**Kick-off: surveillance micro quadcopter**

Police units and site-security contractors want a small quadcopter with a day-and-night camera that one guard can carry, launch and recover. They buy in small fleets and repair the aircraft themselves. We plan 500 a year at a middle price: cost matters, but not ahead of a dependable flight.

**Size and mass.** Ready to fly, propellers on, it must fit a case insert of 520 x 400 x 190 mm. Mass 1.2 kg with camera and battery.

**Flight.** 15 minutes on one charge, with control and live picture out to 0.5 km, holding position by satellite. The chargers in the patrol vehicles serve six-cell lithium-ion packs, 21.6 V nominal, and are sized for 270 W drawn in hover.

**View.** The operator must see from 10 degrees above the horizon to straight down, on any bearing, with a steady picture.

**Environment.** Outdoors, -10 to 50 °C, dust, sun and an occasional shower on the way home.

**Landing.** It must take a level touchdown at 1.2 m/s on hard ground without damage.

**Handling.** A guard changes the battery by hand, without tools. While he does so, no radio command or software fault may start a motor. Users replace a damaged motor with hand tools and no soldering. Logs and updates go through the users' USB-C cables, whose plug grips measure up to 12.35 x 6.5 mm, without opening the aircraft. It must work with our existing 2.4 GHz hand controller.

**Our shop.** We are a small drone maker of about three dozen people, strongest in electronics and final assembly. We stock no carbon-fibre sheet. Nobody has time to fit and align each airframe by hand, so it must come together true from its parts.

The designer's answer:

## What the flight and the case demand

The case sets the rotor size. Two propellers stand one behind the other within 400 mm. With 203 mm propellers and a 6 mm gap they need 412 mm, which is too long. With 127 mm propellers the ideal hover power rises by 178/127, or 1.4 times, to about 370 W in all, which breaks the 270 W limit. I take 178 mm, three blades.

At 1.37 kg each rotor lifts 3.4 N. The ideal power is about 25 W a rotor, 100 W for four. At roughly 40 % overall efficiency, plus the electronics, that gives about 270 W. Fifteen minutes then takes 67.5 Wh.

The load cases are:
- one motor pulling alone on a full pack, its speed limit failed, 14 N up at an arm's end
- a level touchdown, which I size at 1.5 m/s for margin
- the pack's heat on a 50 °C day

## Four fixed rotors round a narrow body

The motors stand 288 mm apart across and 184 mm fore and aft. The discs clear each other by 6 mm and the 82 mm wide body by 14 mm. Folding arms would pack smaller, but the aircraft already fits the case, and hinges would add play where there are only 6 mm to spare.

A moulded shell could carry the arms itself. ASA, though, is about 35 times less stiff than aluminium. I clamp the arms between two aluminium plates and keep the rotors' loads out of the shells.

## Arms that align themselves

Carbon laminate would suit the arms, but we have none. Each arm is 7075-T6 aluminium, 20 x 4 mm, milled from bar. With 14 N at the motor, the section through the outer screw hole, 122 mm away, sees 14 x 122 / 42.6 = 40 MPa. The tip rises about 1.1 mm. Glass-filled nylon of that thickness would bend roughly nine times as far.

Two shoulder screws, 20 mm apart, set the arm's angle. Plain M3 clearance holes have 0.4 mm of play, which becomes about 2.6 mm each way at the motor. Two neighbouring arms could then close most of the gap between the discs. So the outer hole is 4.02 mm on a 3.97 mm shoulder, and the inner one is a slot of that width. The screws stand in nuts in the lower plate, and the upper plate only clamps.

The plates and the battery cradle are 5052-H32 sheet, 1.52 mm, laser-cut. Clinch nuts let nearly everything be screwed on from one side.

## Lift against motor torque

I buy 2306 outrunners wound for 800 rpm per volt. In hover a rotor takes at most 67.5 W at 860 rad/s, or 0.08 N m, against 0.09 N m lasting. At full throttle it takes at most 216 W at 1,414 rad/s, or 0.15 N m, against a 0.2 N m peak, so full throttle is for bursts. Thrust is then about 9 N a rotor, 2.7 times the weight in all.

Six teeth on the motor's seat drive the ABS hub: 0.2 N m at 4.6 mm radius loads each by 7 N, or about 5 MPa. The M5 nut only holds the propeller down.

## A pack that slides out at the tail

Six 21700 cells hold 97 Wh in 440 g. A pouch pack at 170 Wh/kg would weigh about 570 g. The pack is rated for 60 A, against an estimated 42 A with all rotors at their speed limit, and 56 A if they ran flat out on a full charge.

It slides into a printed ASA tray that keeps it off the metal cradle, and a sprung hook drops 2.3 mm behind it. The hatch has two ribs 0.8 mm behind the pack, so it cannot close fully while the pack stands out further than that. A captive thumb screw holds the hatch.

A latching switch in the tail cuts all four motor signals in hardware. It sits 55 mm from the rear discs and stays off while the pack is handled. A software disarm alone would not meet the brief.

## One tilt axis, since the aircraft turns itself

The aircraft yaws to any bearing, so a pan drive would only add mass. A micro servo inside the camera case tilts it in a yoke. Even if the whole 70 g camera group hung 20 mm off the axis, it would need 0.014 N m; the servo gives 0.07 lasting and 0.2 at stall. The lead leaves through the hollow pivot, so tilting only twists it.

The camera hangs on four silicone balls of 0.6 N/mm each. With 70 g on 2.4 N/mm it sways at about 30 Hz, well below the rotors' 137 Hz in hover.

## Taking the landing past the shell

At 1.5 m/s the aircraft brings 1.5 J. With 5 mm of travel on four legs, the peak is about 160 N a leg. The skids are moulded in glass-filled nylon, and a 7075 tie bar under the belly joins each pair of legs. The cradle's bent straps carry the force up to the lower plate. I estimate 340 MPa in the tie bar, still to be tested.

## What gets a mould at 500 a year

Shells, skids, wire covers, lenses and propellers are moulded. They are large, visible or needed in twos and fours, and their shapes carry draft. Camera case, lid, yoke, mount, tray and latch are printed in ASA: each is small or has undercuts that would need slides. The pivot is turned from stainless hexagon bar.

Motors, servo, camera module, speed controller, radios, satellite receiver and pack are bought. We lay out the autopilot, regulator and light boards ourselves.

## Wires, heat and the compass

Three phase wires and two light wires run under each arm inside a cover. The phases end in a keyed plug on the deck, so a motor can come off without soldering, if that plug passes the arm's slot. The speed controller sheds heat into the deck through a gap pad, and the radios sit on it directly. The antennas stand inside the plastic tail. The compass sits on a plastic shelf under the front of the crown, away from the pack's leads.

## Building and repairing it

The arms are finished first, with motor, light and cover. They are tacked loosely to the upper plate, which goes on the lower plate and cradle. The shoulder screws then set the angles, and the tack screws are tightened. Electronics stack from above; belly with camera, tie bars and skids follow from below, then the canopy. Once the hatch is off, four screws free the canopy for repairs.

## Check against the brief

- **Size:** met, 466 x 362 x 167 mm in 520 x 400 x 190.
- **Mass:** missed, about 1.37 kg. Laminate arms alone would save about 60 g. Will the buyer accept 1.37 kg? If not, another 110 g must be found.
- **15 minutes, 270 W:** to be tested. The estimate sits right at the 270 W limit; at that draw 15 minutes use 70 % of the pack, and more of it in the cold. If hover draws more, mass must come off.
- **21.6 V packs:** voltage met, 6 x 3.6 V; the chargers' plug must be checked against the pack's XT60i.
- **0.5 km control and picture, hand controller:** 2.4 GHz radio and 5.8 GHz video transmitter fitted; range to be tested. The radio must also speak the hand controller's protocol, which isn't shown yet.
- **Position hold:** to be tested, above all the compass at full current.
- **View:** met, 10 degrees up to 90 down; the closest point, a screw head under the case, clears the yoke by 0.8 mm. Steadiness to be tested.
- **-10 to 50 °C:** to be tested. In hover the pack makes 12.5² x 0.05 = 8 W and warms by about 16 K, to 66 °C. The autopilot turns home at 70: a limit of 65 would end the hottest flights early, and the pack is rated to 80.
- **Dust, sun and showers:** to be tested. The roof is closed and the speed controller is coated, but the vented hull isn't sealed, so our own boards need coating too. Sun embrittles the ABS propellers: they need a UV-stable grade.
- **Touchdown:** to be tested. The camera's corner passes 5 mm above ground at its worst angle, so the autopilot levels it first, which leaves 16 mm.
- **Battery change without tools, motors cut:** no tools needed, but the cut is missed if the guard forgets the switch. A second switch in series, closed only by the tightened thumb screw, must cut the motors too; a test must show that vibration can't open it in flight. Its place has to be worked out: the screw's tip ends level with its nut in the deck, 7.6 mm below the safety switch's nut, so it takes a longer screw, a switch and holder that fit there, and a lead to the autopilot.
- **Motor change:** not assured, even if spare motors are supplied with their plug on. The 12 x 5 mm plug passes the arm's round-ended 13 x 6.4 mm slot by under 0.1 mm, with the grommet out; the slot needs squarer ends.
- **USB-C:** met, through a capped 13.5 x 7.5 mm port with 1 mm corner radii. The largest grip clears it by 0.3 mm even with square corners; a port with round ends would stop that grip by 0.8 mm at each corner.
- **500 a year, self-aligning frame:** not shown yet. The fitted screws' play moves a motor only 0.3 mm each way, but an error between an arm's two nuts grows sixfold there, so their tolerance must be set. Printing and assembly hours must be worked out.
- **Cost:** not costed; parts, moulds and labour must be priced before moulds are ordered.

One more weak spot: left free, a rotor running alone could reach 16,900 rpm, or 282 turns a second, past the blades' estimated 272 Hz flap mode. A broken blade could hit someone, so the speed controller caps each rotor at 13,500 rpm, or 225 turns a second, which still gives 9 N. Hover may excite the mode too, at twice 137 turns a second, or 274 Hz. The flap mode still needs a test, hover included, and the blades must be stiffened if they shake there.

The model below doesn't have the second switch yet, and no aircraft leaves us without it.

design.py (build123d, millimetres) builds the pieces and their assembly, and ends with product, the parts list, where each made piece names the folder of its shop programs. Its other words: bodies: what moves as one, the first standing still; joins: how the copies of a body hold; joints: a tree, each at 0 in the pose drawn; cables: drawn only; order: each copy with the way it comes from, and how far; show: about six seconds of the product at work; yearly: how many are made in a year; spec: the ratings, loads, sizes and flows of such a product; drives: what moves each axis; tools: tool points with their payload; balances: it walks, flies, swims or balances. Part 1 of 3:

FILE: design.py
import functools
import math

from build123d import *

# The nose points to -y, and the aircraft's left is +x.

# Rotors and arms; an arm's x runs from its motor to the body, and its top is z = 0
MOTOR_X, MOTOR_Y, SEAM = 144, 92, 118
CORNERS = [(-1, -1), (1, -1), (1, 1), (-1, 1)]  # front right, front left, rear left, rear right
BLADE_ANGLES = (-25, 147, -82, 151)
ARM_ANGLE, ARM_W, ARM_T, PAD_R, PAD_BLEND, ARM_EDGE = 17, 20, 4, 13.5, 10, 1.5
ARM_LENGTH, ARM_END_R, ARM_BOLTS, TACK_X = 147, 3, (122, 142), 132
# Two shoulder screws stand in the lower plate's nuts and clock each arm, the outer one in a reamed hole and the inner one in a slot; the deck only clamps
FITTED_HOLE, FITTED_PLAY, FITTED_L, FITTED_SLOT, FITTED_LEAD, DECK_HOLE, TACK_HOLE = 4.02, 0.05, 5, 0.8, 0.4, 4.3, 2.8
MOTOR_BOLTS, POD_BOLTS, SEAT_D, SEAT_DEPTH = [(8, 0), (-8, 0)], [(0, 9.5), (0, -9.5)], 6, 1  # 16 x 19 M3 motor face; the seats let 3 mm of screw into it
SHAFT_RELIEF, WIRE_SLOT, WIRE_AT, BUSH_WALL = 7, (13, 6.4), (15, 1.7), 0.5  # the slot passes an MR30 plug
COVER_FROM, COVER_TO, COVER_H, COVER_WALL, COVER_OPEN, COVER_BEAD = 15, 111, 6, 1.2, 4, 0.4
COVER_SCREWS, COVER_WELL, COVER_SEAT, M2_D, M2_CLEAR, M2_DEPTH = [(36, 0), (92, 0)], 4.4, 1.8, 2, 2.4, 2.8
SPACER_D, SPACER_H, LENS_D, LENS_H, LENS_WALL, LENS_EDGE, LENS_STEP = 5, 3, 27.5, 8.5, 1.3, 3, (0.35, 2.4)
POD_POST, LIGHT_D, LIGHT_T, LIGHT_LEADS, DRAIN_D = (6, 6, 5, 4.5), 24.4, 1, [(9.5, -4.3), (6.5, -6.3)], 1.5
M3_CLEAR, BOARD_HOLE, CLINCH_HOLE, INSERT_HOLE, PILOT = 3.4, 3.2, 4.2, 4, 1.7

# Motor and propeller
BASE_D, BASE_H, BELL_D, BELL_FROM, BELL_TOP, SHAFT_D, SHAFT_TOP = 23, 5, 28, 6, 18, 5, 32.5
SPOKES, SPOKE_SLIT, NUT_H = 6, 1, 6.3
COLLAR_D, COLLAR_FROM, COLLAR_TO = 5.8, 14.05, 15.5
TUBE_D, TUBE_TOP, BEARING_D, BEARING_W, BEARINGS_AT = 10.4, 14, 8, 2.5, (1.8, 11.5)
STATOR_D, STATOR_FROM, STATOR_H, SLOTS, MAGNET_D, MAGNET_T, POLES = 22.8, 7.5, 6, 12, 26.2, 1.5, 14
DRIVE_TOOTH, TOOTH_R, TOOTH_PLAY = (1.8, 1, 0.9), 4.6, 0.1  # teeth on the bell's seat drive the hub, so that the nut only holds it down
TOP_RPM, MOST_THRUST = 13500, 14  # the speed controller's cap, with 9 N and 10 A for each rotor at 21.6 V; without it one rotor alone, flat out on a full pack, gives 14 N at 16 A
HUB_D, HUB_H, HUB_BORE, BLADES, BLADE_EDGE, EDGE_ROUND, CAMBER = 13.5, 7.5, 5.02, 3, 0.65, 0.18, 0.04
BLADE = [  # radius; leading edge y, z; trailing edge y, z; thickness. The root flares into the hub below the nut's seat, and the blade's coning balances its thrust
    (4, 3.9, 4.9, -3.9, 1.6, 6.2), (7.5, 4.6, 5.8, -4.4, 1.3, 5), (12, 6.2, 7.5, -5.3, 1.2, 3.9), (19, 8.8, 9.1, -7.2, 0.8, 3), (26, 9.2, 9.1, -7.8, 1, 2.5), (35, 8.9, 8.7, -7.8, 1.5, 2.1),
    (45, 8.3, 8.2, -7.4, 2.2, 1.8), (55, 7.4, 7.6, -6.9, 2.9, 1.6), (65, 6.3, 7.1, -6.2, 3.5, 1.4), (74, 5.1, 6.6, -5.5, 4.1, 1.2), (81, 3.9, 6.3, -4.8, 4.5, 1.1), (85.5, 2.4, 6, -4.4, 4.8, 1),
    (88.9, -1.4, 5.3, -4, 4.9, 0.9)]

# Shells
HALF_W, NOSE_Y, TAIL_Y, PLAN_R, WALL, DRAFT = 41, -113, 105, 14, 1.6, 1.5
SHOULDER, SHOULDER_R, SHOULDER_BLEND, DOME_HALF, DOME_R = 126.5, 4, 4, 30.5, 10
DOME_LINE = [(-112, 94, 0), (-110.5, 148.5, 36), (-59, 166.5, 150), (30, 166.5, 200), (102, 156, 18), (103.5, 94, 0)]  # y, z, corner radius
WAIST_FROM, WAIST_TO, WAIST_R, WAIST_EDGE, WAIST_DROP, WAIST_BLEND = -30, 33, 16, 3, 0.6, 5
BELLY_Z, CHIN_Z = 57, 88.5
BELLY_LINE = [(-113.1, 123, 0), (-112.2, CHIN_Z, 22), (-81, CHIN_Z, 4), (-80.2, BELLY_Z, 16), (91, BELLY_Z, 14.5), (92, 94, 6), (104.7, 106, 14.5), (105.1, 123, 0)]
HATCH_Y, HATCH_LEAN, HATCH_GAP, LIP_LENGTH, LIP_T, FIT, LEAD_IN = 70, 3, 0.2, 8, 1.2, 0.25, (0.7, 1.6)
BEAD_Y, BEAD_FROM, BEAD_W, BEAD_CATCH = 67, 76, 3, 0.45  # the hatch clicks into its seat
CANOPY_SCREWS, BOSS_D = [(s * 33.5, y) for y in (-90, 86) for s in (-1, 1)], 7
FINGERS, FINGER_DROP = [(s, y) for s in (-1, 1) for y in (-40, 42)], 2.5
WELL_D, WELL_FLOOR, NOTCH_PLAY = 6.4, 2, 0.9
THUMB_Y, THUMB_SEAT, THUMB_L, THUMB_THREAD = 97.5, 96.5, 25, 6
# The canopy is a closed roof: air comes in under the nose and the pack, and leaves below the deck, under the tail's overhang
VENT_W, VENT_PITCH, INLETS, OUTLETS, TAIL_OUTLETS, TAIL_VENT_X = 2.4, 4.6, 7, 9, 4, 14.5
NOSE_VENT, FLOOR_VENTS, HATCH_VENT, TAIL_VENT = (-90.5, 13), [(-18, 20), (18, 20)], (81, 16), (97.5, 7)  # middle and length
SWITCH_Z, SWITCH_D, SWITCH_BEZEL, SWITCH_L, SWITCH_THREAD, SWITCH_PITCH, SWITCH_PLAY = 134.7, 10, (12, 1.5), 17, 7, 0.75, 0.2  # in the tail, 55 mm from both rear discs
CAMERA_PORT, BUSH_D, BUSH_HEAD, BUSH_L, BUSH_BARB = (21.5, -53), 8, (10, 1.5), 6, 0.4  # the camera's lead is gripped where it enters the floor
ARCH_R, ARCH_Z, ARCH_Y = 13, 53, -63.5

# Skids; a tie bar under the belly joins each pair of legs, and takes the bending of a landing
TIE_SIZE = (50, 13, 3.04)
SKID_TOP, SKID_ROOT, SKID_EDGE, SKID_PULL, RAIL_X = BELLY_Z - TIE_SIZE[2], 8, 2.4, 35, 55.5
SKID_OUTSIDE = [(1, SKID_TOP, 0), (21, SKID_TOP, 15), (45.7, 39.5, 53), (62.8, -4, 0)]  # x, z, bend radius
SKID_INSIDE = [(1, SKID_TOP - SKID_ROOT, 0), (19, SKID_TOP - SKID_ROOT, 10), (40, 34, 46), (56.3, -6.6, 0)]
SKID_LINE = [tuple((a + b) / 2 for a, b in zip(*pair)) for pair in zip(SKID_OUTSIDE, SKID_INSIDE)]
LEG_Y, LEG_W, LEG_FLARE, RAIL_HALF, RAIL_H = 41, 10.5, 18, 69, 7
SKID_SCREWS, RAIL_RIB, LEG_RIB, HEAD_POCKET = [(6, s * LEG_Y) for s in (-1, 1)], 2.2, 3.9, (6.3, 64)

PLATE_T, CRADLE_T, BOARD_T, BOARD_R = 1.52, 1.52, 1.6, 3
LOWER_Z, DECK, CRADLE_Z = SEAM - ARM_T - PLATE_T, SEAM + PLATE_T, BELLY_Z + WALL
PLATE_SIDE, PLATE_R = [(32, 31), (23, 34), (23, 44), (32.5, 47), (32.5, 68)], 2.5
FRONT_DECK = [(25, -71), (25, -83), (38, -85), (38, -95), (25, -109)]
REAR_DECK = [(28, 72), (28, 79), (38, 81), (38, 91), (26, 100), (12, 102.5)]
DECK_WINDOW, LOWER_WINDOW = ((0, -89), (28, 28)), ((0, -20), (30, 36))  # middle and size
STACK = [(sx * 15.25, sy * 15.25) for sx, sy in CORNERS]  # 30.5 x 30.5 M3 stack
CRADLE_SCREWS = [(sx * 26, sy * 23) for sx, sy in CORNERS]
CRADLE_HALF, CRADLE_R, CRADLE_END, CRADLE_WINDOW, STRAP_W, FLANGE_X, STOP_W, STOP_H = 34.5, 8.5, 47.5, (35, 29), 18, 21, 18, 15
ESC_SIZE, ESC_Z, STACK_GAP, CAPACITOR_Y, PHASE_PADS, GAP_PAD = 44, DECK + SPACER_H, 6, 25.5, (8, 4.8, 1.6), (31, 23, 2.3)
MR30_SIZE, MR30_AT, MR30_PITCH, MR30_DEPTH = (12, 20, 5), (30, 13.2), 3.5, 6  # a mated pair, and its inner end
GROMMET_D, GROMMET_HOLE, GROMMET_BORE, GROMMET_FREE_LIP, GROMMET_LIP, WASHER_T = 7.5, 5.5, 4, 1.5, 1.2, 0.5
SHOULDER_L, SHOULDER_THREAD = BOARD_T + 2 * GROMMET_LIP, 4
STACK_POST, REAR_PILLAR, FRONT_PILLAR = (STACK_GAP, 8, 4.5, 5.5), (30, 5, 7, 5.5), (25, 8, 7, 5.5)  # height, stud, tapped depth, across flats
AUTOPILOT_SIZE, AUTOPILOT_Z = (60, 54), ESC_Z + BOARD_T + STACK_GAP + WASHER_T + GROMMET_LIP
USB_PORT, USB_R, USB_Z = (13.5, 7.5), 1, AUTOPILOT_Z + BOARD_T + 1.6  # passes a USB-C plug's grip, 12.35 x 6.5 with square corners, to the autopilot's left edge
CAP_RIM, CAP_T, CAP_GRIP, TETHER_Y, TETHER_D = 1.3, 1, 0.15, 15, 2.6  # a tethered rubber cap shuts that port
AUTOPILOT_PLUGS = {"esc": (0, -19.5), "gnss": (0, 19.5), "radio": (-25.5, 0), "power": (15.5, -23), "pack": (-15, 23), "safety": (11.7, 23),
                   **{f"light {k + 1}": (sx * 25.5, sy * 16) for k, (sx, sy) in enumerate(CORNERS)}}
REGULATOR_SIZE, REGULATOR_T, REGULATOR_Y, REGULATOR_HOLES = (48, 52), 2, -82, [(s * 20, y) for y in (-22, 4) for s in (-1, 1)]
REGULATOR_PLUGS = {"battery": (-17.5, 21), "video": (-6.5, 21.5), "autopilot": (6.5, 21.5), "camera": (20, 16)}
PLUG_H, PLUG_PITCH = 3.3, 1.25
SHELF_Y, SHELF_SIZE, SHELF_T, PILLARS, CLIP_Y, CLIP_DROP = -55, (48, 56), 1.5, [(-17, -32), (17, -32)], -36, 3  # the compass stands far ahead of the pack's leads
SOCKET_Y, SOCKET_SIZE, SOCKET_PITCH, SOCKET_SCREW, SOCKET_FLANGE, SOCKET_DROP = 77, (16, 8.2), 7.2, 12.5, 2.5, 10  # XT60i
MODULE_AT, MODULE_SIZE, MODULE_EAR, MODULE_SCREW = (17.5, 81), (20, 32, 6), 2, 12.5  # the two radios lie on the deck, which cools them
GNSS_SIZE, ANTENNA_X, ANTENNA_D, ANTENNA_L, SMA_D, SMA_L = (28, 28, 9), 4, 6, 27, 6.35, 6

# Battery bay, all; the pack is three 21700 cells wide and two high, and each of its sizes may be 0.5 off
PACK_SIZE, PACK_Y, PACK_VOLTS, CELL_D, CAP_EDGE, PACK_PAD, PAD_SQUEEZE = (65, 78, 44), 14.5, 21.6, 21.5, 1, (18, 12, 8), 2.2
TRAY_WALL, TRAY_FLOOR, TRAY_END, TRAY_END_H, TRAY_PLAY, PACK_PLAY, LIP_RISE, LIP_LAND, RUNNER_X = 1.2, 3.2, 2, 24, 0.2, 0.9, 1.3, 0.8, 17.5
FLARE, FLARE_TO, SCOOP, GUARD_FROM, NUT_ROOM, TRAY_WINDOW = 3.4, 61.5, 7, 33, (7.5, 2.4), (22, 10, 21)
TRAY_Z = CRADLE_Z + CRADLE_T
PACK_Z, PACK_FRONT, PACK_END = TRAY_Z + TRAY_FLOOR, PACK_Y - PACK_SIZE[1] / 2, PACK_Y + PACK_SIZE[1] / 2
STOP_Y, STOP_SCREW_Z, STOP_BOSS = PACK_FRONT - PACK_PAD[2] + PAD_SQUEEZE - TRAY_END, PACK_Z + 5, (8, 5)
RAMP_X, RAMP_FOOT, RAMP_W = 15, 64.8, 1.2
PUSHER_X, PUSHER_FRONT, PUSHER_FOOT, PUSHER_TOP = 11, PACK_END + 0.8, BELLY_Z + 2.6, 71
LATCH_W, LATCH_ROOT, LATCH_SCREWS, LATCH_T, LATCH_CATCH, LATCH_RAMP = 9, (5, 24), [(0, 11), (0, 19)], (3.2, 1.5), 2.3, 7
LATCH_FOOT, LATCH_NOTCH = LOWER_Z - LATCH_T[0], (10, PACK_END - 0.5)  # the root clears the pack by 2, and the ramp rises into a notch of the lower plate

# Camera, about its tilt axis
TILT_Y, TILT_Z, TILT_UP = -84.5, 41, 8
CASE_HALF, CASE_FRONT, CASE_BACK, CASE_TOP, CASE_BOTTOM, CASE_WALL, CASE_EDGE = 17, -27.4, 7, 18.5, -23.3, 1.5, 0.8
LENS_Z, HOOD_MOUTH, HOOD_THROAT, HOOD_DEPTH = -7, (31, 28.5), 21, 3.5
BEZEL, BEZEL_T, BEZEL_Y, MODULE_DEPTH, LID_T = 23, 2, -23.2, 14.3, 1.6
SERVO_FROM, SERVO_TO, SERVO_W, SERVO_TOP, SERVO_BOTTOM = -13.5, 9, 12.2, 5.4, -17.4  # MG90S size
LUG_X, LUG_T, LUG_REACH, LUG_SCREWS, LUG_POCKET = -7.5, 2, 4.75, (7.9, -19.9), (-11.6, 0.5, 0.6)
TOWER_D, TOWER_X, IDLER_D, IDLER_Z, SPLINE_D, SPLINE_X, HORN_X, HORN_D, HORN_REACH, HORN_T = 11.6, -18, 5.5, -5.9, 4.8, -23.5, -21, 7, 14, 1.5
LID_SCREWS, FLOOR_SCREW_X, FLOOR_SINK = [(-13, 14.5), (13, 14.5)], 12.2, 0.4
YOKE_HALF, YOKE_T, YOKE_H, YOKE_BACK, YOKE_FRONT = 27, 3, 14, 28.5, -10
YOKE_SCREW_X, SLEEVE_D, SLEEVE_HEAD, END_PLAY = 8, 8, (10, 2), 0.6
# The lead leaves along the tilt axis, through the hollow pivot, which squeezes a seal onto its jacket as a gland does
LEAD_D, CORE_D, LEAD_BORE, GLAND_D, GLAND_INSERT, GLAND_THREAD, SEAL_SIZE, SEAL_SQUEEZE = 2.6, 0.65, 3, 12, (7, 5), 6, (4.8, 4), 1.1
SEAL_BORE, SEAL_CONE = 4.9, 118  # the seal's seat is drilled to size and depth, and its cone closes the squeezed seal on the lead
GLAND_RELIEF = 1  # the seal goes in through the insert's thread, and the pivot's tip follows it into this room behind the insert
DRUM_D, DRUM_L, HEAD_HALF, HEAD_Z, HEAD_T = 27, 6.4, 17, 54, 3.5

# The camera hangs from a bent hanger in the chin, which stands on four soft balls round its centre of mass
BALL_D, BALL_H, BALL_NECK, BALL_LIP, SWAY = 10, 8, 5, (8, 1.2), 1.5
REAR_BALLS, FRONT_BALLS = [(-11, -55), (11, -55)], [(-21, -88.5), (21, -88.5)]
HANGER_T, HANGER_Z, HANGER_RISE, RISER_Y, RISER_W = 1.52, CRADLE_Z + BALL_H, CHIN_Z - BELLY_Z, -73.5, 16
STEM_SIZE, STEM_SCREWS = (17, 7.5), [(-4.5, -68.75), (4.5, -68.75)]

SLOPE = math.tan(math.radians(DRAFT))
SEAT_Z, POD_Z = SEAT_DEPTH - ARM_T, -ARM_T - SPACER_H
LIGHT_Z = SEAT_Z - POD_POST[0]
UP = (Align.CENTER, Align.CENTER, Align.MIN)
DOWN = (Align.CENTER, Align.CENTER, Align.MAX)
FLIP = Rot(180, 0, 0)
ARMS = [Location((sx * MOTOR_X, sy * MOTOR_Y, SEAM), (0, 0, 90 + sx * (90 + sy * ARM_ANGLE))) for sx, sy in CORNERS]
ARM_SCREWS = [tuple((arm * Pos(x, 0)).position)[:2] for arm in ARMS for x in ARM_BOLTS]
TACK_SCREWS = [tuple((arm * Pos(TACK_X, 0)).position)[:2] for arm in ARMS]
REGULATOR_SCREWS = [(x, REGULATOR_Y + y) for x, y in REGULATOR_HOLES]
SHELF_SCREWS = PILLARS + REGULATOR_SCREWS[2:]
SOCKET_SCREWS = [(0, SOCKET_Y + s * SOCKET_SCREW) for s in (-1, 1)]
MODULE_SCREWS = [(sx * MODULE_AT[0], MODULE_AT[1] + sy * MODULE_SCREW) for sx, sy in CORNERS]
FLOOR_SCREWS = [(s * x, y) for s in (1, -1) for x, y in SKID_SCREWS]
DECK_NUTS = STACK + PILLARS + REGULATOR_SCREWS + SOCKET_SCREWS + MODULE_SCREWS


# ---------------------------------------------------------------- sketches and blocks that several pieces use

def rounded(corners):
    """A closed outline through (u, v, corner radius)."""
    with BuildSketch() as outline:
        Polygon(*[c[:2] for c in corners], align=None)
        for u, v, radius in corners:
            if radius:
                fillet(outline.vertices().sort_by_distance((u, v, 0))[0], radius)
    return outline.sketch


def block(xs, ys, zs):
    """A box between three pairs of bounds."""
    return Solid.make_box(*(abs(b - a) for a, b in (xs, ys, zs)), Plane((min(xs), min(ys), min(zs))))


def posts(places, diameter, start, end, taper=0):
    """Round posts along z, of that diameter at start; a taper narrows them toward end."""
    with BuildPart() as part:
        with BuildSketch(Plane.XY.offset(start)):
            with Locations(*places):
                Circle(diameter / 2)
        extrude(amount=end - start, taper=taper)
    return part.part


def turned(profile):
    """A solid of revolution about z, from (radius, z)."""
    with BuildPart() as part:
        with BuildSketch(Plane.XZ):
            Polygon(*profile, align=None)
        revolve(axis=Axis.Z)
    return part.part


def ring(outside, bore, start, end):
    return turned([(bore / 2, start), (outside / 2, start), (outside / 2, end), (bore / 2, end)])


def prism(corners, plane, half):
    """A polygon on that plane, drawn out to both sides."""
    with BuildPart() as part:
        with BuildSketch(plane):
            Polygon(*corners, align=None)
        extrude(amount=half, both=True)
    return part.part


def slab(half, lean):
    """The room between two side walls that lean in from the seam, upward (1) or downward (-1)."""
    return prism([(s * (half - lean * SLOPE * h), SEAM + h) for s, h in ((1, -80), (1, 80), (-1, 80), (-1, -80))], Plane.XZ, 150)


def grille(plane, count, middle, length, depth):
    """A row of vent slots along the plane's y, cut through a wall that lies within depth of it."""
    with BuildPart() as part:
        with BuildSketch(plane):
            with Locations((0, middle)):
                with GridLocations(VENT_PITCH, 0, count, 1):
                    SlotOverall(length, VENT_W, rotation=90)
        extrude(amount=depth, both=True)
    return part.part


# ---------------------------------------------------------------- canopy

def dome_profile(inset):
    with BuildSketch(Plane.YZ) as profile:
        add(rounded(DOME_LINE))
        if inset:
            offset(amount=-inset, kind=Kind.INTERSECTION)
    return profile.sketch


def dome(inset):
    """The narrow crown that runs from nose to tail; its sides lean in by the draft."""
    with BuildPart() as upright:
        extrude(dome_profile(inset), amount=DOME_HALF - inset, both=True)
        fillet([e for e in upright.faces().sort_by(Axis.X)[-1].edges() if e.center().Z > SEAM - 15], DOME_R - inset)
    with BuildPart() as part:
        add(upright.part.transform_geometry(Matrix([[1, 0, -SLOPE, SLOPE * SEAM], [0, 1, 0, 0], [0, 0, 1, 0], [0, 0, 0, 1]])))
        split(bisect_by=Plane.YZ)
        mirror(about=Plane.YZ)
    return part.part


def waist(inset):
    """The full-width middle of the canopy, between the front and the rear scoops."""
    ends = [(y + s * (inset + SLOPE * h), SEAM + h) for y, s, h in ((WAIST_FROM, 1, -10), (WAIST_TO, -1, -10), (WAIST_TO, -1, 60), (WAIST_FROM, 1, 60))]
    with BuildPart() as part:
        extrude(dome_profile(inset + WAIST_DROP), amount=50, both=True)
        add(slab(HALF_W - inset, 1), mode=Mode.INTERSECT)
        add(prism(ends, Plane.YZ, 50), mode=Mode.INTERSECT)
        sides = part.faces().filter_by(lambda f: abs(f.normal_at().X) > 0.99)
        fillet([e for e in sides.edges() if e.center().Z > SEAM + 40], WAIST_R - inset)
        faces = part.faces().filter_by(lambda f: abs(f.normal_at().Y) > 0.99)
        fillet([e for e in faces.edges() if e.center().Z > SEAM - 9], WAIST_EDGE)
    return part.part


def rim_band(inset):
    with BuildPart() as part:
        with BuildSketch(Plane.XY.offset(SEAM)):
            with Locations((0, (NOSE_Y + TAIL_Y) / 2)):
                RectangleRounded(2 * (HALF_W - inset), TAIL_Y - NOSE_Y - 2 * inset, PLAN_R - inset)
        extrude(amount=SHOULDER - SEAM - inset, taper=DRAFT)
        fillet(part.faces().sort_by(Axis.Z)[-1].edges(), SHOULDER_R - inset)
    return part.part


def blended(crown, other, radius):
    """The crown and a body that it runs through, with the hollow corner between them rounded."""
    with BuildPart() as part:
        add([crown, other])
        split(bisect_by=Plane.XY.offset(SEAM))
        corner = [e for e in part.edges() if e.center().Z > SEAM + 0.3 and all(body.shell().distance_to(e @ 0.5) < 0.001 for body in (crown, other))]
        fillet(corner, radius)
    return part.part


@functools.cache
def canopy_skin(inset=0.0):
    with BuildPart() as skin:
        add(blended(dome(inset), rim_band(inset), SHOULDER_BLEND + inset))
        add(blended(dome(inset + 0.1), waist(inset), WAIST_BLEND + inset))
    return skin.part


def canopy_finger(side, y):
    """A rib under the shoulder whose tip locates inside the belly's rim."""
    wall, roof, tip = HALF_W - WALL, SHOULDER - 1, SEAM - FINGER_DROP
    corners = [(wall - 3, roof), (wall - 2.7, tip), (wall - FIT - 0.6, tip), (wall - FIT, SEAM), (wall + 0.8, SEAM), (wall + 0.6, roof - 2), (wall - 1.5, roof)]
    with BuildPart() as part:
        add(prism([(side * x, z) for x, z in corners], Plane.XZ.offset(-y), 1))
        add(prism([(y - 0.5, tip), (y + 0.5, tip), (y + 0.65, roof), (y - 0.65, roof)], Plane.YZ, 50), mode=Mode.INTERSECT)
    return part.part


def usb_port():
    with BuildPart() as part:
        with BuildSketch(Plane.YZ.offset(HALF_W)):
            with Locations((0, USB_Z)):
                RectangleRounded(*USB_PORT, USB_R)
            with Locations((TETHER_Y, USB_Z)):
                Circle(TETHER_D / 2)
        extrude(amount=4, both=True)
    return part.part


def switch_hole():
    return along_y(SWITCH_D + SWITCH_PLAY, TAIL_Y - 8, TAIL_Y, z=SWITCH_Z)


@functools.cache
def make_canopy():
    with BuildPart() as room:
        add(canopy_skin(WALL))
        add(posts(CANOPY_SCREWS, BOSS_D + 0.2, SHOULDER + 5, DECK, 1), mode=Mode.SUBTRACT)
    with BuildPart() as part:
        add(canopy_skin())
        add(room.part, mode=Mode.SUBTRACT)
        add(posts(CANOPY_SCREWS, INSERT_HOLE, DECK, SHOULDER - WALL), mode=Mode.SUBTRACT)
        add([canopy_finger(side, y) for side, y in FINGERS])
        add([switch_hole(), usb_port()], mode=Mode.SUBTRACT)
    return part.part


# ---------------------------------------------------------------- belly and battery hatch

@functools.cache
def belly_skin(inset=0.0):
    with BuildPart() as skin:
        with BuildSketch(Plane.YZ):
            add(rounded(BELLY_LINE))
            if inset:
                offset(amount=-inset, kind=Kind.INTERSECTION)
        extrude(amount=50, both=True)
        add(slab(HALF_W - inset, -1), mode=Mode.INTERSECT)
        sides = skin.faces().filter_by(lambda f: abs(f.normal_at().X) > 0.99)
        fillet([e for e in sides.edges() if e.center().Z < SEAM + 1], PLAN_R - inset)
        split(bisect_by=Plane.XY.offset(SEAM), keep=Keep.BOTTOM)
    return skin.part


def behind(y):
    """All that lies behind a leaning cut that meets the seam at y."""
    lean = math.tan(math.radians(HATCH_LEAN))
    return prism([(y - 30 * lean, SEAM + 30), (y + 90 * lean, SEAM - 90), (200, SEAM - 90), (200, SEAM + 30)], Plane.YZ, 100)


def arm_notches():
    half, floor = ARM_W / 2 + NOTCH_PLAY, -ARM_T - COVER_H - NOTCH_PLAY
    notch = prism([(-half, floor), (half, floor), (half + 0.6, 0.5), (-half - 0.6, 0.5)], Plane.YZ.offset(COVER_TO - 2), 9)
    return [arm * notch for arm in ARMS]


def chin_arch(radius):
    with BuildPart() as part:
        with BuildSketch(Plane.XZ.offset(-ARCH_Y)):
            with Locations((0, ARCH_Z)):
                Circle(radius)
        extrude(amount=25)
    return part.part


def screw_wells(diameter, top):
    """Cones that rise from under the nose to the front canopy screws."""
    return posts(CANOPY_SCREWS[:2], diameter + 0.6, top - 34, top, 0.5)


def pack_ramps():
    """Two ribs that lift the pack from the floor to its tray."""
    with BuildPart() as part:
        with BuildSketch(Plane.XY.offset(CRADLE_Z - WALL / 2)):
            with Locations((-RAMP_X, CRADLE_END + 1), (RAMP_X, CRADLE_END + 1)):
                Rectangle(RAMP_W, RAMP_FOOT - CRADLE_END, align=(Align.CENTER, Align.MIN))
        extrude(amount=PACK_Z - CRADLE_Z + WALL / 2, taper=1)
        add(prism([(0, BELLY_Z), (RAMP_FOOT, BELLY_Z), (RAMP_FOOT, CRADLE_Z), (PACK_END, PACK_Z), (0, PACK_Z)], Plane.YZ, HALF_W), mode=Mode.INTERSECT)
    return part.part


def snap_beads(play):
    """Upright beads on both sides of the hatch's lip; with play, their grooves in the belly."""
    x, crest, half = HALF_W - WALL - FIT - SLOPE * (SEAM - BEAD_FROM), FIT + BEAD_CATCH + play / 4, BEAD_W / 2 + play / 2
    foot = [(x - 0.4, -half), (x, -half), (x + crest, -0.3), (x + crest, 0.3), (x, half), (x - 0.4, half)]
    low, high = BEAD_FROM - 4 * play, SEAM - 2
    with BuildPart() as part:
        for z, spread in ((low, 1), (high, 1.15)):
            with BuildSketch(Plane.XY.offset(z)):
                Polygon(*[(u + SLOPE * (z - BEAD_FROM), BEAD_Y + spread * v) for u, v in foot], align=None)
        loft(ruled=True)
        mirror(about=Plane.YZ)
    return part.part


def mouth_edges(shell, skin, side):
    """The edges that a shell's leaning cut, at its front (0) or rear (-1), has on that skin; and the cut face."""
    cut = shell.faces().filter_by(lambda f: abs(f.normal_at().Y) > 0.99).sort_by(Axis.Y)[side]
    return [e for e in cut.edges() if e.center().Z < SEAM - 1 and skin.shell().distance_to(e @ 0.5) < 0.001], cut


@functools.cache
def make_belly():
    with BuildPart() as wells:
        add(screw_wells(WELL_D + 2.4, SEAM))
        for x, y in CANOPY_SCREWS[:2]:
            with BuildSketch(Plane.XY.offset(SEAM)):
                with Locations((x + math.copysign(5.5, x), y)):
                    Rectangle(6, 0.9)
            extrude(amount=-34, taper=-0.5)
        add(belly_skin(WALL / 2), mode=Mode.INTERSECT)
    with BuildPart() as part:
        add(belly_skin())
        add(belly_skin(WALL), mode=Mode.SUBTRACT)
        add(behind(HATCH_Y), mode=Mode.SUBTRACT)
        edges, mouth = mouth_edges(part.part, belly_skin(WALL), -1)
        chamfer(edges, *LEAD_IN, reference=mouth)
        add([wells.part, pack_ramps()])
        add(screw_wells(WELL_D, SEAM - WELL_FLOOR), mode=Mode.SUBTRACT)
        add(posts(CANOPY_SCREWS[:2], M3_CLEAR, SEAM - 3, SEAM), mode=Mode.SUBTRACT)
        add([*arm_notches(), snap_beads(FIT), chin_arch(ARCH_R)], mode=Mode.SUBTRACT)
        add([grille(Plane.XY.offset(BELLY_Z), INLETS, *row, 3) for row in FLOOR_VENTS], mode=Mode.SUBTRACT)
        add(grille(Plane.XY.offset(CHIN_Z), INLETS, *NOSE_VENT, 4), mode=Mode.SUBTRACT)
        add(posts(FRONT_BALLS, BALL_NECK, CHIN_Z - 1, CHIN_Z + WALL + 1), mode=Mode.SUBTRACT)
        with BuildSketch(Plane.XY.offset(BELLY_Z - 1)):
            with Locations(*FLOOR_SCREWS):
                Circle(M3_CLEAR / 2)
            with Locations(*REAR_BALLS):
                Circle(BALL_NECK / 2)
            with Locations(CAMERA_PORT):
                Circle(BUSH_D / 2)
        extrude(amount=WALL + 2, mode=Mode.SUBTRACT)
    return part.part


def hatch_pushers():
    """Two ribs behind the latched pack: they back the latch up, and keep the hatch from closing unless the pack is home."""
    with BuildPart() as part:
        with BuildSketch(Plane.XY.offset(BELLY_Z)):
            with Locations((-PUSHER_X, PUSHER_FRONT), (PUSHER_X, PUSHER_FRONT)):
                Rectangle(1.5, 50, align=(Align.CENTER, Align.MIN))
        extrude(amount=PUSHER_TOP - BELLY_Z, taper=0.6)
        add(block((-HALF_W, HALF_W), (0, HATCH_Y + 5), (0, PUSHER_FOOT)), mode=Mode.SUBTRACT)
        add(belly_skin(WALL / 2), mode=Mode.INTERSECT)
    return part.part


@functools.cache
def make_hatch():
    with BuildPart() as lip:
        add(belly_skin(WALL + FIT))
        add(behind(HATCH_Y - LIP_LENGTH), mode=Mode.INTERSECT)
        edges, front = mouth_edges(lip.part, belly_skin(WALL + FIT), 0)
        chamfer(edges, *LEAD_IN, reference=front)
        add(snap_beads(0))
    with BuildPart() as room:
        add(belly_skin(WALL))
        add(behind(HATCH_Y + 4).rotate(Axis((0, HATCH_Y + 4, SEAM), (1, 0, 0)), -HATCH_LEAN / 2), mode=Mode.INTERSECT)
    with BuildPart() as part:
        add(belly_skin())
        add(behind(HATCH_Y + HATCH_GAP), mode=Mode.INTERSECT)
        add(lip.part)
        add(belly_skin(WALL + FIT + LIP_T), mode=Mode.SUBTRACT)
        add(room.part, mode=Mode.SUBTRACT)
        add(arm_notches(), mode=Mode.SUBTRACT)
        add(grille(Plane.XZ.offset(-BELLY_LINE[4][0]), OUTLETS, *HATCH_VENT, 3), mode=Mode.SUBTRACT)
        add([grille(Plane((s * TAIL_VENT_X, 0, THUMB_SEAT + 3)), TAIL_OUTLETS, *TAIL_VENT, 12) for s in (-1, 1)], mode=Mode.SUBTRACT)
        add(hatch_pushers())
        add(posts([(0, THUMB_Y)], BOSS_D, THUMB_SEAT + 1.5, SEAM, 0.6))
        add(posts([(0, THUMB_Y)], BOSS_D, THUMB_SEAT + 1.5, THUMB_SEAT, 1))
        add(posts([(0, THUMB_Y)], M3_CLEAR + 0.4, SEAM, THUMB_SEAT, 0.5), mode=Mode.SUBTRACT)
        add(posts([(0, THUMB_Y)], INSERT_HOLE, THUMB_SEAT, THUMB_SEAT + 5), mode=Mode.SUBTRACT)
    return part.part


# ---------------------------------------------------------------- skid

def under_skid():
    """All that lies inside the arch's middle line."""
    (end, _, _), *_, (knee_x, knee_z, _), (foot_x, foot_z, _) = SKID_LINE
    reach = foot_x + 150 * (foot_x - knee_x) / (knee_z - foot_z)
    with BuildPart() as part:
        with BuildSketch(Plane.XZ):
            add(rounded([(-150, SKID_TOP, 0), (end, SKID_TOP, 0), *SKID_LINE[:-1], (reach, foot_z - 150, 0), (-150, foot_z - 150, 0)]))
        extrude(amount=150, both=True)
    return part.part


def skid_outline(leg=0, rail=0, end=2.8):
    """The skid as the mould opens on it, drawn in by so much on the legs and on the rail."""
    with BuildSketch() as outline:
        with Locations((0, RAIL_H / 2)):
            RectangleRounded(2 * (RAIL_HALF - rail), RAIL_H - 2 * rail, end)
        with Locations((-LEG_Y, RAIL_H / 2), (LEG_Y, RAIL_H / 2)):
            Rectangle(LEG_W - 2 * leg, 90, align=(Align.CENTER, Align.MIN))
        fillet([v for v in outline.vertices() if abs(v.Y - RAIL_H + rail) < 0.01 and abs(abs(v.X) - LEG_Y) < LEG_W], LEG_FLARE + leg)
    return outline.sketch


@functools.cache
def skid_moulding():
    pull = Vector(1, 0, 0).rotate(Axis.Y, -SKID_PULL)
    view = Plane((RAIL_X, 0, -0.4), x_dir=(0, 1, 0), z_dir=pull)
    width, start = HEAD_POCKET
    # a groove on the inside keeps the walls thin enough to mould
    with BuildPart() as channel:
        loft([view.offset(-20) * skid_outline(LEG_RIB - 0.25, RAIL_RIB - 0.25, 0.4), view.offset(20) * skid_outline(LEG_RIB + 0.2, RAIL_RIB + 0.2, 0.3)], ruled=True)
        with BuildSketch(view.offset(-25)):
            with Locations((-LEG_Y, start), (LEG_Y, start)):
                RectangleRounded(width + 0.3, 30, 1.5, align=(Align.CENTER, Align.MIN))
        extrude(amount=40, taper=0.6)
        add(under_skid(), mode=Mode.INTERSECT)
    with BuildPart() as part:
        with BuildSketch(Plane.XZ):
            add(rounded(SKID_OUTSIDE + SKID_INSIDE[::-1]))
        extrude(amount=RAIL_HALF + 5, both=True)
        extrude(view * skid_outline(), amount=80, both=True, mode=Mode.INTERSECT)
        lands = part.faces().filter_by(lambda f: abs(f.normal_at().dot(pull)) < 0.001)
        skins = part.faces().filter_by(lambda f: abs(f.normal_at().dot(pull)) > 0.001 and f.center().X > 2)
        fillet([e for e in skins.edges() if e in lands.edges()], SKID_EDGE)
        add(channel.part, mode=Mode.SUBTRACT)
    return part.part


def make_skid():
    with BuildPart() as part:
        add(skid_moulding())
        add(posts(SKID_SCREWS, M3_CLEAR, SKID_TOP - SKID_ROOT - 2, SKID_TOP), mode=Mode.SUBTRACT)
    return part.part


def tie_bar_face():
    with BuildSketch() as face:
        RectangleRounded(*TIE_SIZE[:2], 2)
        with Locations(*[(s * SKID_SCREWS[0][0], 0) for s in (-1, 1)]):
            Circle(M3_CLEAR / 2, mode=Mode.SUBTRACT)
    return face.sketch


def make_tie_bar():
    with BuildPart() as part:
        extrude(tie_bar_face(), amount=TIE_SIZE[2])
    return part.part


# ---------------------------------------------------------------- arm and light pod

def arm_outline():
    with BuildSketch() as outline:
        Circle(PAD_R)
        Rectangle(ARM_LENGTH, ARM_W, align=(Align.MIN, Align.CENTER))
        fillet(outline.vertices().group_by(Axis.X)[-1], ARM_END_R)
        fillet([v for v in outline.vertices() if 0 < v.X < PAD_R], PAD_BLEND)
    return outline.sketch


def wire_slot(inset=0):
    with BuildSketch() as face:
        with Locations(WIRE_AT):
            SlotOverall(WIRE_SLOT[0] - 2 * inset, WIRE_SLOT[1] - 2 * inset, rotation=90)
    return face.sketch


def make_arm():
    with BuildPart() as part:
        extrude(arm_outline(), amount=-ARM_T)
        fillet(part.faces().sort_by(Axis.Z)[-1].edges(), ARM_EDGE)
        with BuildSketch():
            with Locations((ARM_BOLTS[0], 0)):
                Circle(FITTED_HOLE / 2)
            with Locations((ARM_BOLTS[1], 0)):
                SlotCenterToCenter(FITTED_SLOT, FITTED_HOLE)
        extrude(amount=-ARM_T, mode=Mode.SUBTRACT)
        chamfer(part.faces().sort_by(Axis.Z)[-1].inner_wires().edges(), FITTED_LEAD)
        with Locations(*MOTOR_BOLTS, *POD_BOLTS):
            Hole(M3_CLEAR / 2)
        with Locations((TACK_X, 0)):
            Hole(M2_D / 2)
        Hole(SHAFT_RELIEF / 2)
        add(posts(MOTOR_BOLTS + POD_BOLTS, SEAT_D, -ARM_T, SEAT_Z), mode=Mode.SUBTRACT)
        extrude(wire_slot(), amount=-ARM_T, mode=Mode.SUBTRACT)
        add(posts(COVER_SCREWS, M2_D, -ARM_T, M2_DEPTH - ARM_T), mode=Mode.SUBTRACT)
        add(posts(COVER_SCREWS, M2_D - 0.4, -ARM_T, M2_DEPTH + 0.6 - ARM_T), mode=Mode.SUBTRACT)
    return part.part


def cover_wells(wall):
    """The two wells that sink the cover's screws, from outside (0) or with their wall."""
    top = -COVER_SEAT if wall == 0 else 0
    return posts(COVER_SCREWS, COVER_WELL + 0.15 + 2 * wall, -COVER_H, top, 1)


def make_wire_cover():
    floor = COVER_WALL - COVER_H
    with BuildPart() as part:
        with BuildSketch(Plane.XY.offset(-COVER_H)):
            with Locations((COVER_FROM, 0)):
                RectangleRounded(COVER_TO - COVER_FROM, ARM_W + 2 * COVER_BEAD, 0.8, align=(Align.MIN, Align.CENTER))
        extrude(amount=COVER_WALL)
        fillet(part.faces().sort_by(Axis.Z)[0].edges(), 0.6)
        with BuildSketch(Plane.XY.offset(floor)):
            with Locations(*[(COVER_FROM + COVER_OPEN, s * (ARM_W - COVER_WALL) / 2) for s in (-1, 1)]):
                Rectangle(COVER_TO - COVER_FROM - COVER_OPEN - 0.5, COVER_WALL, align=(Align.MIN, Align.CENTER))
        extrude(amount=-floor, taper=1)
        add(cover_wells(1))
        add([cover_wells(0), posts(COVER_SCREWS, M2_CLEAR, -COVER_H, 0)], mode=Mode.SUBTRACT)
    return part.part


def lens_blank(inset):
    with BuildPart() as part:
        add(posts([(0, 0)], LENS_D - 2 * inset, 0, inset - LENS_H, 2))
        fillet(part.faces().sort_by(Axis.Z)[0].edges(), LENS_EDGE - inset)
    return part.part


def make_light_lens():
    step, height = LENS_STEP
    with BuildPart() as part:
        add(lens_blank(0))
        add(ring(LENS_D + 1, LENS_D - 2 * step, -height, 0), mode=Mode.SUBTRACT)
        with BuildPart(mode=Mode.SUBTRACT):
            add(lens_blank(LENS_WALL))
            with BuildSketch(Plane.XY.offset(LIGHT_Z - LIGHT_T - POD_Z)):
                with Locations(*[(x, y + math.copysign(3, y)) for x, y in POD_BOLTS]):
                    SlotCenterToCenter(6, 5.6, rotation=90)
            extrude(amount=-LENS_H, taper=-1, mode=Mode.SUBTRACT)
        add(posts(POD_BOLTS, M3_CLEAR, 0, -LENS_H, 0.6), mode=Mode.SUBTRACT)
        add(posts([(0, 0)], DRAIN_D, 0, -LENS_H), mode=Mode.SUBTRACT)
    return part.part


def make_light_board():
    with BuildPart() as part:
        Cylinder(LIGHT_D / 2, LIGHT_T, align=UP)
        with Locations(*POD_BOLTS):
            Hole(BOARD_HOLE / 2)
    return part.part


# ---------------------------------------------------------------- propellers

def blade_point(row, along, side):
    """A point on a blade's section: along runs from the leading (0) to the trailing edge (1); side 1 is its top, 0 its camber line."""
    radius, lead_y, lead_z, trail_y, trail_z, thick = row
    swell = 2.6 * math.sqrt(along) * (1 - along)
    rise = 4 * CAMBER * (lead_y - trail_y) * along * (1 - along) + side * (BLADE_EDGE + (thick - BLADE_EDGE) * swell) / 2
    return Vector(radius, lead_y + (trail_y - lead_y) * along, lead_z + (trail_z - lead_z) * along + rise)


def blade_section(row):
    top, under = ([blade_point(row, along, side) for along in (0, 0.1, 0.3, 0.6, 1)] for side in (1, -1))
    with BuildLine() as section:
        Spline(*top)
        Spline(top[-1], blade_point(row, 1, 0) - (0, EDGE_ROUND, 0), under[-1])
        Spline(*under[::-1])
        Spline(under[0], blade_point(row, 0, 0) + (0, EDGE_ROUND, 0), top[0])
    return Face(section.wire())


def drive_teeth(play):
    """The teeth on a bell's seat, one on each spoke; with play, their pockets in a hub."""
    length, width, height = DRIVE_TOOTH
    with BuildPart() as part:
        with BuildSketch():
            with PolarLocations(TOOTH_R, SPOKES, 180 / SPOKES):
                RectangleRounded(length + 2 * play, width + 2 * play, 0.3 + play)
        extrude(amount=height + 2 * play)
    return part.part


@functools.cache
def make_propeller_ccw():
    with BuildPart() as blade:
        loft([blade_section(row) for row in BLADE])
    with BuildPart() as part:
        add(turned([(0, 0), (HUB_D / 2, 0), (HUB_D / 2 - 0.15, HUB_H - 0.5), (HUB_D / 2 - 0.65, HUB_H), (0, HUB_H)]))
        with PolarLocations(0, BLADES):
            add(blade.part)
        Hole(HUB_BORE / 2)
        add(drive_teeth(TOOTH_PLAY), mode=Mode.SUBTRACT)
    return part.part


def make_propeller_cw():
    with BuildPart() as part:
        add(make_propeller_ccw())
        mirror(about=Plane.XZ, mode=Mode.REPLACE)
    return part.part


# ---------------------------------------------------------------- frame

def plate_outline(front, rear):
    """A centre plate: the waisted middle, and what it has ahead of and behind the arms."""
    side = [*front[::-1], *[(x, -y) for x, y in PLATE_SIDE[::-1]], *PLATE_SIDE, *rear]
    return rounded([(x, y, PLATE_R) for x, y in side] + [(-x, y, PLATE_R) for x, y in side[::-1]])


def window(place):
    middle, size = place
    with BuildSketch() as face:
        with Locations(middle):
            RectangleRounded(*size, 5)
    return face.sketch


def lower_plate_face():
    with BuildSketch() as face:
        add(plate_outline([(10, -61)], [(10, 61)]))
        add(window(LOWER_WINDOW), mode=Mode.SUBTRACT)
        with Locations(*CRADLE_SCREWS):
            Circle(M3_CLEAR / 2, mode=Mode.SUBTRACT)
        with Locations(*LATCH_SCREWS):
            Circle(CLINCH_HOLE / 2, mode=Mode.SUBTRACT)
        with Locations((0, LATCH_NOTCH[1])):
            RectangleRounded(LATCH_NOTCH[0], 20, 2, align=(Align.CENTER, Align.MIN), mode=Mode.SUBTRACT)
    return face.sketch


def upper_plate_face():
    with BuildSketch() as face:
        add(plate_outline(FRONT_DECK, REAR_DECK))
        add(window(DECK_WINDOW), mode=Mode.SUBTRACT)
        with Locations(*DECK_NUTS, (0, THUMB_Y)):
            Circle(CLINCH_HOLE / 2, mode=Mode.SUBTRACT)
        with Locations(*CANOPY_SCREWS):
            Circle(M3_CLEAR / 2, mode=Mode.SUBTRACT)
        with Locations(*TACK_SCREWS):
            Circle(TACK_HOLE / 2, mode=Mode.SUBTRACT)
        with Locations((0, SOCKET_Y)):
            RectangleRounded(SOCKET_SIZE[1] + 2 * FIT, SOCKET_SIZE[0] + 2 * FIT, 0.8, mode=Mode.SUBTRACT)
    return face.sketch


def make_lower_plate():
    with BuildPart() as part:
        extrude(lower_plate_face(), amount=PLATE_T)
        add(posts(ARM_SCREWS, CLINCH_HOLE, 0, PLATE_T), mode=Mode.SUBTRACT)
    return part.part


def make_upper_plate():
    with BuildPart() as part:
        extrude(upper_plate_face(), amount=PLATE_T)
        add(posts(ARM_SCREWS, DECK_HOLE, 0, PLATE_T), mode=Mode.SUBTRACT)
    return part.part


CRADLE_H = LOWER_Z - CRADLE_Z
STOP_BEND = STOP_Y - 2 * CRADLE_T
GUSSET_FROM = CRADLE_R + CRADLE_T + 2

def cradle_floor_face():
    with BuildSketch() as face:
        Rectangle(2 * (CRADLE_HALF - CRADLE_R - 2), 2 * CRADLE_END)
        with Locations(*[(0, math.copysign(CRADLE_END + abs(y) - STRAP_W / 2, y) / 2) for _, y in CRADLE_SCREWS[1:3]]):
            Rectangle(2 * (CRADLE_HALF - CRADLE_R), CRADLE_END - CRADLE_SCREWS[2][1] + STRAP_W / 2)
        with Locations(*FLOOR_SCREWS):
            Circle(CLINCH_HOLE / 2, mode=Mode.SUBTRACT)
        with Locations((0, STOP_BEND)):
            RectangleRounded(CRADLE_WINDOW[0], CRADLE_WINDOW[1] - STOP_BEND, 5, align=(Align.CENTER, Align.MIN), mode=Mode.SUBTRACT)
    return face.sketch


def strap_outline(y, gusset, top):
    """A strap as (y, height): its foot reaches out to the skid's leg, and tapers from gusset on."""
    inner, outer = abs(y) - STRAP_W / 2, abs(y) + STRAP_W / 2
    corners = [(inner, 0), (CRADLE_END, 0), (CRADLE_END, gusset), (outer, gusset + CRADLE_END - outer), (outer, top), (inner, top)]
    return [(math.copysign(u, y), v) for u, v in corners]


def make_battery_cradle():
    t, out, root = CRADLE_T, CRADLE_HALF + CRADLE_T, CRADLE_HALF - CRADLE_R
    strap = [(root - 1, 0, 0), (out, 0, CRADLE_R + t), (out, CRADLE_H, 2 * t), (FLANGE_X, CRADLE_H, 0), (FLANGE_X, CRADLE_H - t, 0), (CRADLE_HALF, CRADLE_H - t, t), (CRADLE_HALF, t, CRADLE_R), (root - 1, t, 0)]
    stop = [(STOP_Y - t, STOP_H, 0), (STOP_Y - t, t, t), (STOP_Y - 3 * t, t, 0), (STOP_Y - 3 * t, 0, 0), (STOP_Y, 0, 2 * t), (STOP_Y, STOP_H, 0)]
    with BuildPart() as part:
        with BuildSketch(Plane.XZ):
            add(rounded(strap))
            mirror(about=Plane.YZ)
        extrude(amount=CRADLE_END, both=True)
        with BuildSketch(Plane.YZ):
            Polygon(*strap_outline(CRADLE_SCREWS[2][1], GUSSET_FROM, CRADLE_H), align=None)
            mirror(about=Plane.YZ)
        extrude(amount=HALF_W, both=True, mode=Mode.INTERSECT)
        extrude(cradle_floor_face(), amount=t)
        with BuildSketch(Plane.YZ):
            add(rounded(stop))
        extrude(amount=STOP_W / 2, both=True)
        add(posts(CRADLE_SCREWS, CLINCH_HOLE, CRADLE_H - t, CRADLE_H), mode=Mode.SUBTRACT)
        add(along_y(M3_CLEAR, STOP_Y - t, STOP_Y, z=STOP_SCREW_Z - CRADLE_Z), mode=Mode.SUBTRACT)
    return part.part


def tray_section(y, wall, flare=0):
    """Across the bay (wall 0) or the tray round it: upright sides, and slopes of 45 degrees that guide the pack's four corners."""
    width, _, height = PACK_SIZE
    side = CRADLE_HALF - TRAY_PLAY - TRAY_WALL + wall + flare
    reach = width / 2 - CELL_D + math.sqrt(2) * (CELL_D / 2 + PACK_PLAY + wall) + flare
    floor, top = (-TRAY_FLOOR, height + LIP_RISE) if wall else (-flare, height + LIP_RISE + 1)
    lip = [(reach - LIP_RISE, top)] if wall else [(reach - LIP_RISE + LIP_LAND, z) for z in (height + LIP_RISE - LIP_LAND, top)]
    half = [(reach + floor, floor), (side, side - reach), (side, height + reach - side), *lip]
    with BuildSketch(Plane.XZ.offset(-y)) as section:
        Polygon(*[(x, PACK_Z + z) for x, z in half], *[(-x, PACK_Z + z) for x, z in half[::-1]], align=None)
    return section.sketch


def make_battery_tray():
    """Lines the cradle, so that the cells touch no metal; its mouth is flared, and its end wall stops a pack that is turned round."""
    inner, (length, sill, eaves) = STOP_Y + TRAY_END, TRAY_WINDOW
    with BuildPart() as bay:
        loft([tray_section(STOP_Y, 0), tray_section(PACK_END, 0), tray_section(FLARE_TO, 0, FLARE + 0.3)], ruled=True)
        add(block((-HALF_W, HALF_W), (STOP_Y, inner), (TRAY_Z, PACK_Z + TRAY_END_H)), mode=Mode.SUBTRACT)
    with BuildPart() as part:
        loft([tray_section(STOP_Y, TRAY_WALL), tray_section(PACK_END, TRAY_WALL), tray_section(FLARE_TO, TRAY_WALL, FLARE)], ruled=True)
        add(bay.part, mode=Mode.SUBTRACT)
        add(prism([(FLARE_TO - SCOOP, TRAY_Z), (FLARE_TO, TRAY_Z), (FLARE_TO, TRAY_Z + SCOOP)], Plane.YZ, HALF_W), mode=Mode.SUBTRACT)
        add(along_y(STOP_BOSS[0], STOP_Y, STOP_Y + STOP_BOSS[1], z=STOP_SCREW_Z))
        add(along_y(INSERT_HOLE, STOP_Y, STOP_Y + STOP_BOSS[1] - 0.8, z=STOP_SCREW_Z), mode=Mode.SUBTRACT)
        # the floor is open over the vents, and bridges the skids' nuts
        add([block((-RUNNER_X, RUNNER_X), ys, (TRAY_Z, PACK_Z)) for ys in ((inner, GUARD_FROM), (CRADLE_END, FLARE_TO))], mode=Mode.SUBTRACT)
        add([block((x - NUT_ROOM[0] / 2, x + NUT_ROOM[0] / 2), (STOP_Y, FLARE_TO), (TRAY_Z, TRAY_Z + NUT_ROOM[1])) for x, _ in FLOOR_SCREWS[::2]], mode=Mode.SUBTRACT)
        gable = [(-length / 2, sill), (length / 2, sill), (length / 2, eaves), (0, eaves + length / 2), (-length / 2, eaves)]
        add(prism([(y, PACK_Z + z) for y, z in gable], Plane.YZ, HALF_W), mode=Mode.SUBTRACT)
    return part.part


def make_battery_latch():
    """A spring arm under the lower plate; its hook drops behind the pack, and a finger under the ramp lifts it."""
    (start, root), (thick, thin), top = LATCH_ROOT, LATCH_T, PACK_Z + PACK_SIZE[2]
    under, tip = top + 0.1, PACK_END + LATCH_RAMP
    with BuildPart() as part:
        with BuildSketch(Plane.YZ):
            add(rounded([(start, LATCH_FOOT, 1), (root, LATCH_FOOT, 0), (PACK_END, under, 0), (PACK_END, top - LATCH_CATCH, 0), (PACK_END + 1, top - LATCH_CATCH, 0), (tip, under + thin - 0.8, 0),
                         (tip, under + thin, 0), (PACK_END, under + thin, 0), (root, LOWER_Z, 0), (start, LOWER_Z, 0)]))
        extrude(amount=LATCH_W / 2, both=True)
        with Locations(*at(LATCH_SCREWS, LATCH_FOOT, FLIP)):
            CounterSinkHole(M3_CLEAR / 2, 3.36, thick, 90)
    return part.part


def shelf_face():
    with BuildSketch() as face:
        RectangleRounded(*SHELF_SIZE, 5)
        with Locations(*[(x, y - SHELF_Y) for x, y in SHELF_SCREWS]):
            Circle(M3_CLEAR / 2, mode=Mode.SUBTRACT)
    return face.sketch


def make_shelf():
    with BuildPart() as part:
        extrude(shelf_face(), amount=SHELF_T)
    return part.part


END_PAD, FOAM_CORNER = (18, 12, 4), 2


def make_pad(size):
    with BuildPart() as part:
        with BuildSketch():
            RectangleRounded(size[0], size[1], FOAM_CORNER)
        extrude(amount=size[2])
    return part.part


def make_board(size, holes, hole, thickness=BOARD_T):
    with BuildPart() as part:
        with BuildSketch():
            RectangleRounded(*size, BOARD_R)
            with Locations(*holes):
                Circle(hole / 2, mode=Mode.SUBTRACT)
        extrude(amount=thickness)
    return part.part


def make_autopilot_board():
    return make_board(AUTOPILOT_SIZE, STACK, GROMMET_HOLE)


def make_regulator_board():
    return make_board(REGULATOR_SIZE, REGULATOR_HOLES, BOARD_HOLE, REGULATOR_T)


# ---------------------------------------------------------------- camera, yoke and mount

def along_x(diameter, start, end, y=0, z=0):
    return Solid.make_cylinder(diameter / 2, end - start, Plane((start, y, z), z_dir=(1, 0, 0)))


def along_y(diameter, start, end, x=0, z=0):
    return Solid.make_cylinder(diameter / 2, end - start, Plane((x, start, z), z_dir=(0, 1, 0)))


INSIDE_X, INSIDE_TOP, INSIDE_BOTTOM = CASE_HALF - CASE_WALL, CASE_TOP - CASE_WALL, CASE_BOTTOM + CASE_WALL
LID_Y = CASE_BACK + LID_T
GLAND_X, SLEEVE_SCREW = YOKE_HALF - YOKE_T - END_PLAY, GLAND_INSERT[1] + 0.7
SEAL_X = GLAND_X - SLEEVE_SCREW + SEAL_SQUEEZE - SEAL_SIZE[1]
CONE_DEPTH = (SEAL_BORE - LEAD_BORE) / 2 / math.tan(math.radians(SEAL_CONE / 2))
LEAD_X = SEAL_X - CONE_DEPTH - CASE_WALL


def case_blank(start, end):
    with BuildPart() as part:
        add(block((-CASE_HALF, CASE_HALF), (start, end), (CASE_BOTTOM, CASE_TOP)))
        fillet(part.edges().filter_by(Axis.Y), CASE_EDGE)
    return part.part


def make_camera_case():
    seat, bezel = BEZEL_Y + BEZEL_T + 0.5, BEZEL / 2 + 0.2
    with BuildPart() as part:
        add(case_blank(CASE_FRONT, CASE_BACK))
        chamfer(part.faces().sort_by(Axis.Y)[0].edges(), 0.4)
        add(block((-INSIDE_X, INSIDE_X), (seat, CASE_BACK), (INSIDE_BOTTOM, INSIDE_TOP)), mode=Mode.SUBTRACT)
        add(block((-bezel, bezel), (BEZEL_Y, seat), (LENS_Z - bezel, LENS_Z + bezel)), mode=Mode.SUBTRACT)
        for y, size in ((CASE_FRONT, HOOD_MOUTH), (CASE_FRONT + HOOD_DEPTH, (HOOD_THROAT, HOOD_THROAT))):
            with BuildSketch(Plane.XZ.offset(-y)):
                with Locations((0, LENS_Z)):
                    Rectangle(*size)
        loft(mode=Mode.SUBTRACT)
        add(block((-HOOD_THROAT / 2, HOOD_THROAT / 2), (CASE_FRONT + HOOD_DEPTH, BEZEL_Y), (LENS_Z - HOOD_THROAT / 2, LENS_Z + HOOD_THROAT / 2)), mode=Mode.SUBTRACT)
        for x, z in LID_SCREWS:
            add(block((x - math.copysign(2.7, x), math.copysign(INSIDE_X, x)), (seat, CASE_BACK), (z - 2.7, INSIDE_TOP)))
            add(along_y(PILOT, CASE_BACK - 7, CASE_BACK, x, z), mode=Mode.SUBTRACT)
        add([block((LEAD_X, INSIDE_X), (-4.5, 4.5), (-4.5, 4.5)), along_x(GLAND_D, INSIDE_X, GLAND_X)])
        add([along_x(LEAD_BORE, LEAD_X, SEAL_X), along_x(SEAL_BORE, SEAL_X, GLAND_X), along_x(GLAND_INSERT[0], GLAND_X - GLAND_INSERT[1] - GLAND_RELIEF, GLAND_X)], mode=Mode.SUBTRACT)
        add(Solid.make_cone(SEAL_BORE / 2, LEAD_BORE / 2, CONE_DEPTH, Plane((SEAL_X, 0, 0), z_dir=(-1, 0, 0))), mode=Mode.SUBTRACT)
        with BuildSketch(Plane.YZ.offset(-CASE_HALF)):
            with Locations((5, 0)):
                SlotCenterToCenter(10, TOWER_D + 2 * FIT)
            with Locations((5, IDLER_Z)):
                SlotCenterToCenter(10, IDLER_D + 2 * FIT)
        extrude(amount=CASE_WALL, mode=Mode.SUBTRACT)
        add(block((LUG_POCKET[0], LUG_POCKET[1] + FIT), (-SERVO_W / 2 - 0.4, CASE_BACK), (INSIDE_BOTTOM - LUG_POCKET[2], INSIDE_BOTTOM)), mode=Mode.SUBTRACT)
        add(posts([(FLOOR_SCREW_X, 0)], 2.5, CASE_BOTTOM, INSIDE_BOTTOM), mode=Mode.SUBTRACT)
        add(posts([(FLOOR_SCREW_X, 0)], 4.6, CASE_BOTTOM, CASE_BOTTOM + FLOOR_SINK), mode=Mode.SUBTRACT)
    return part.part
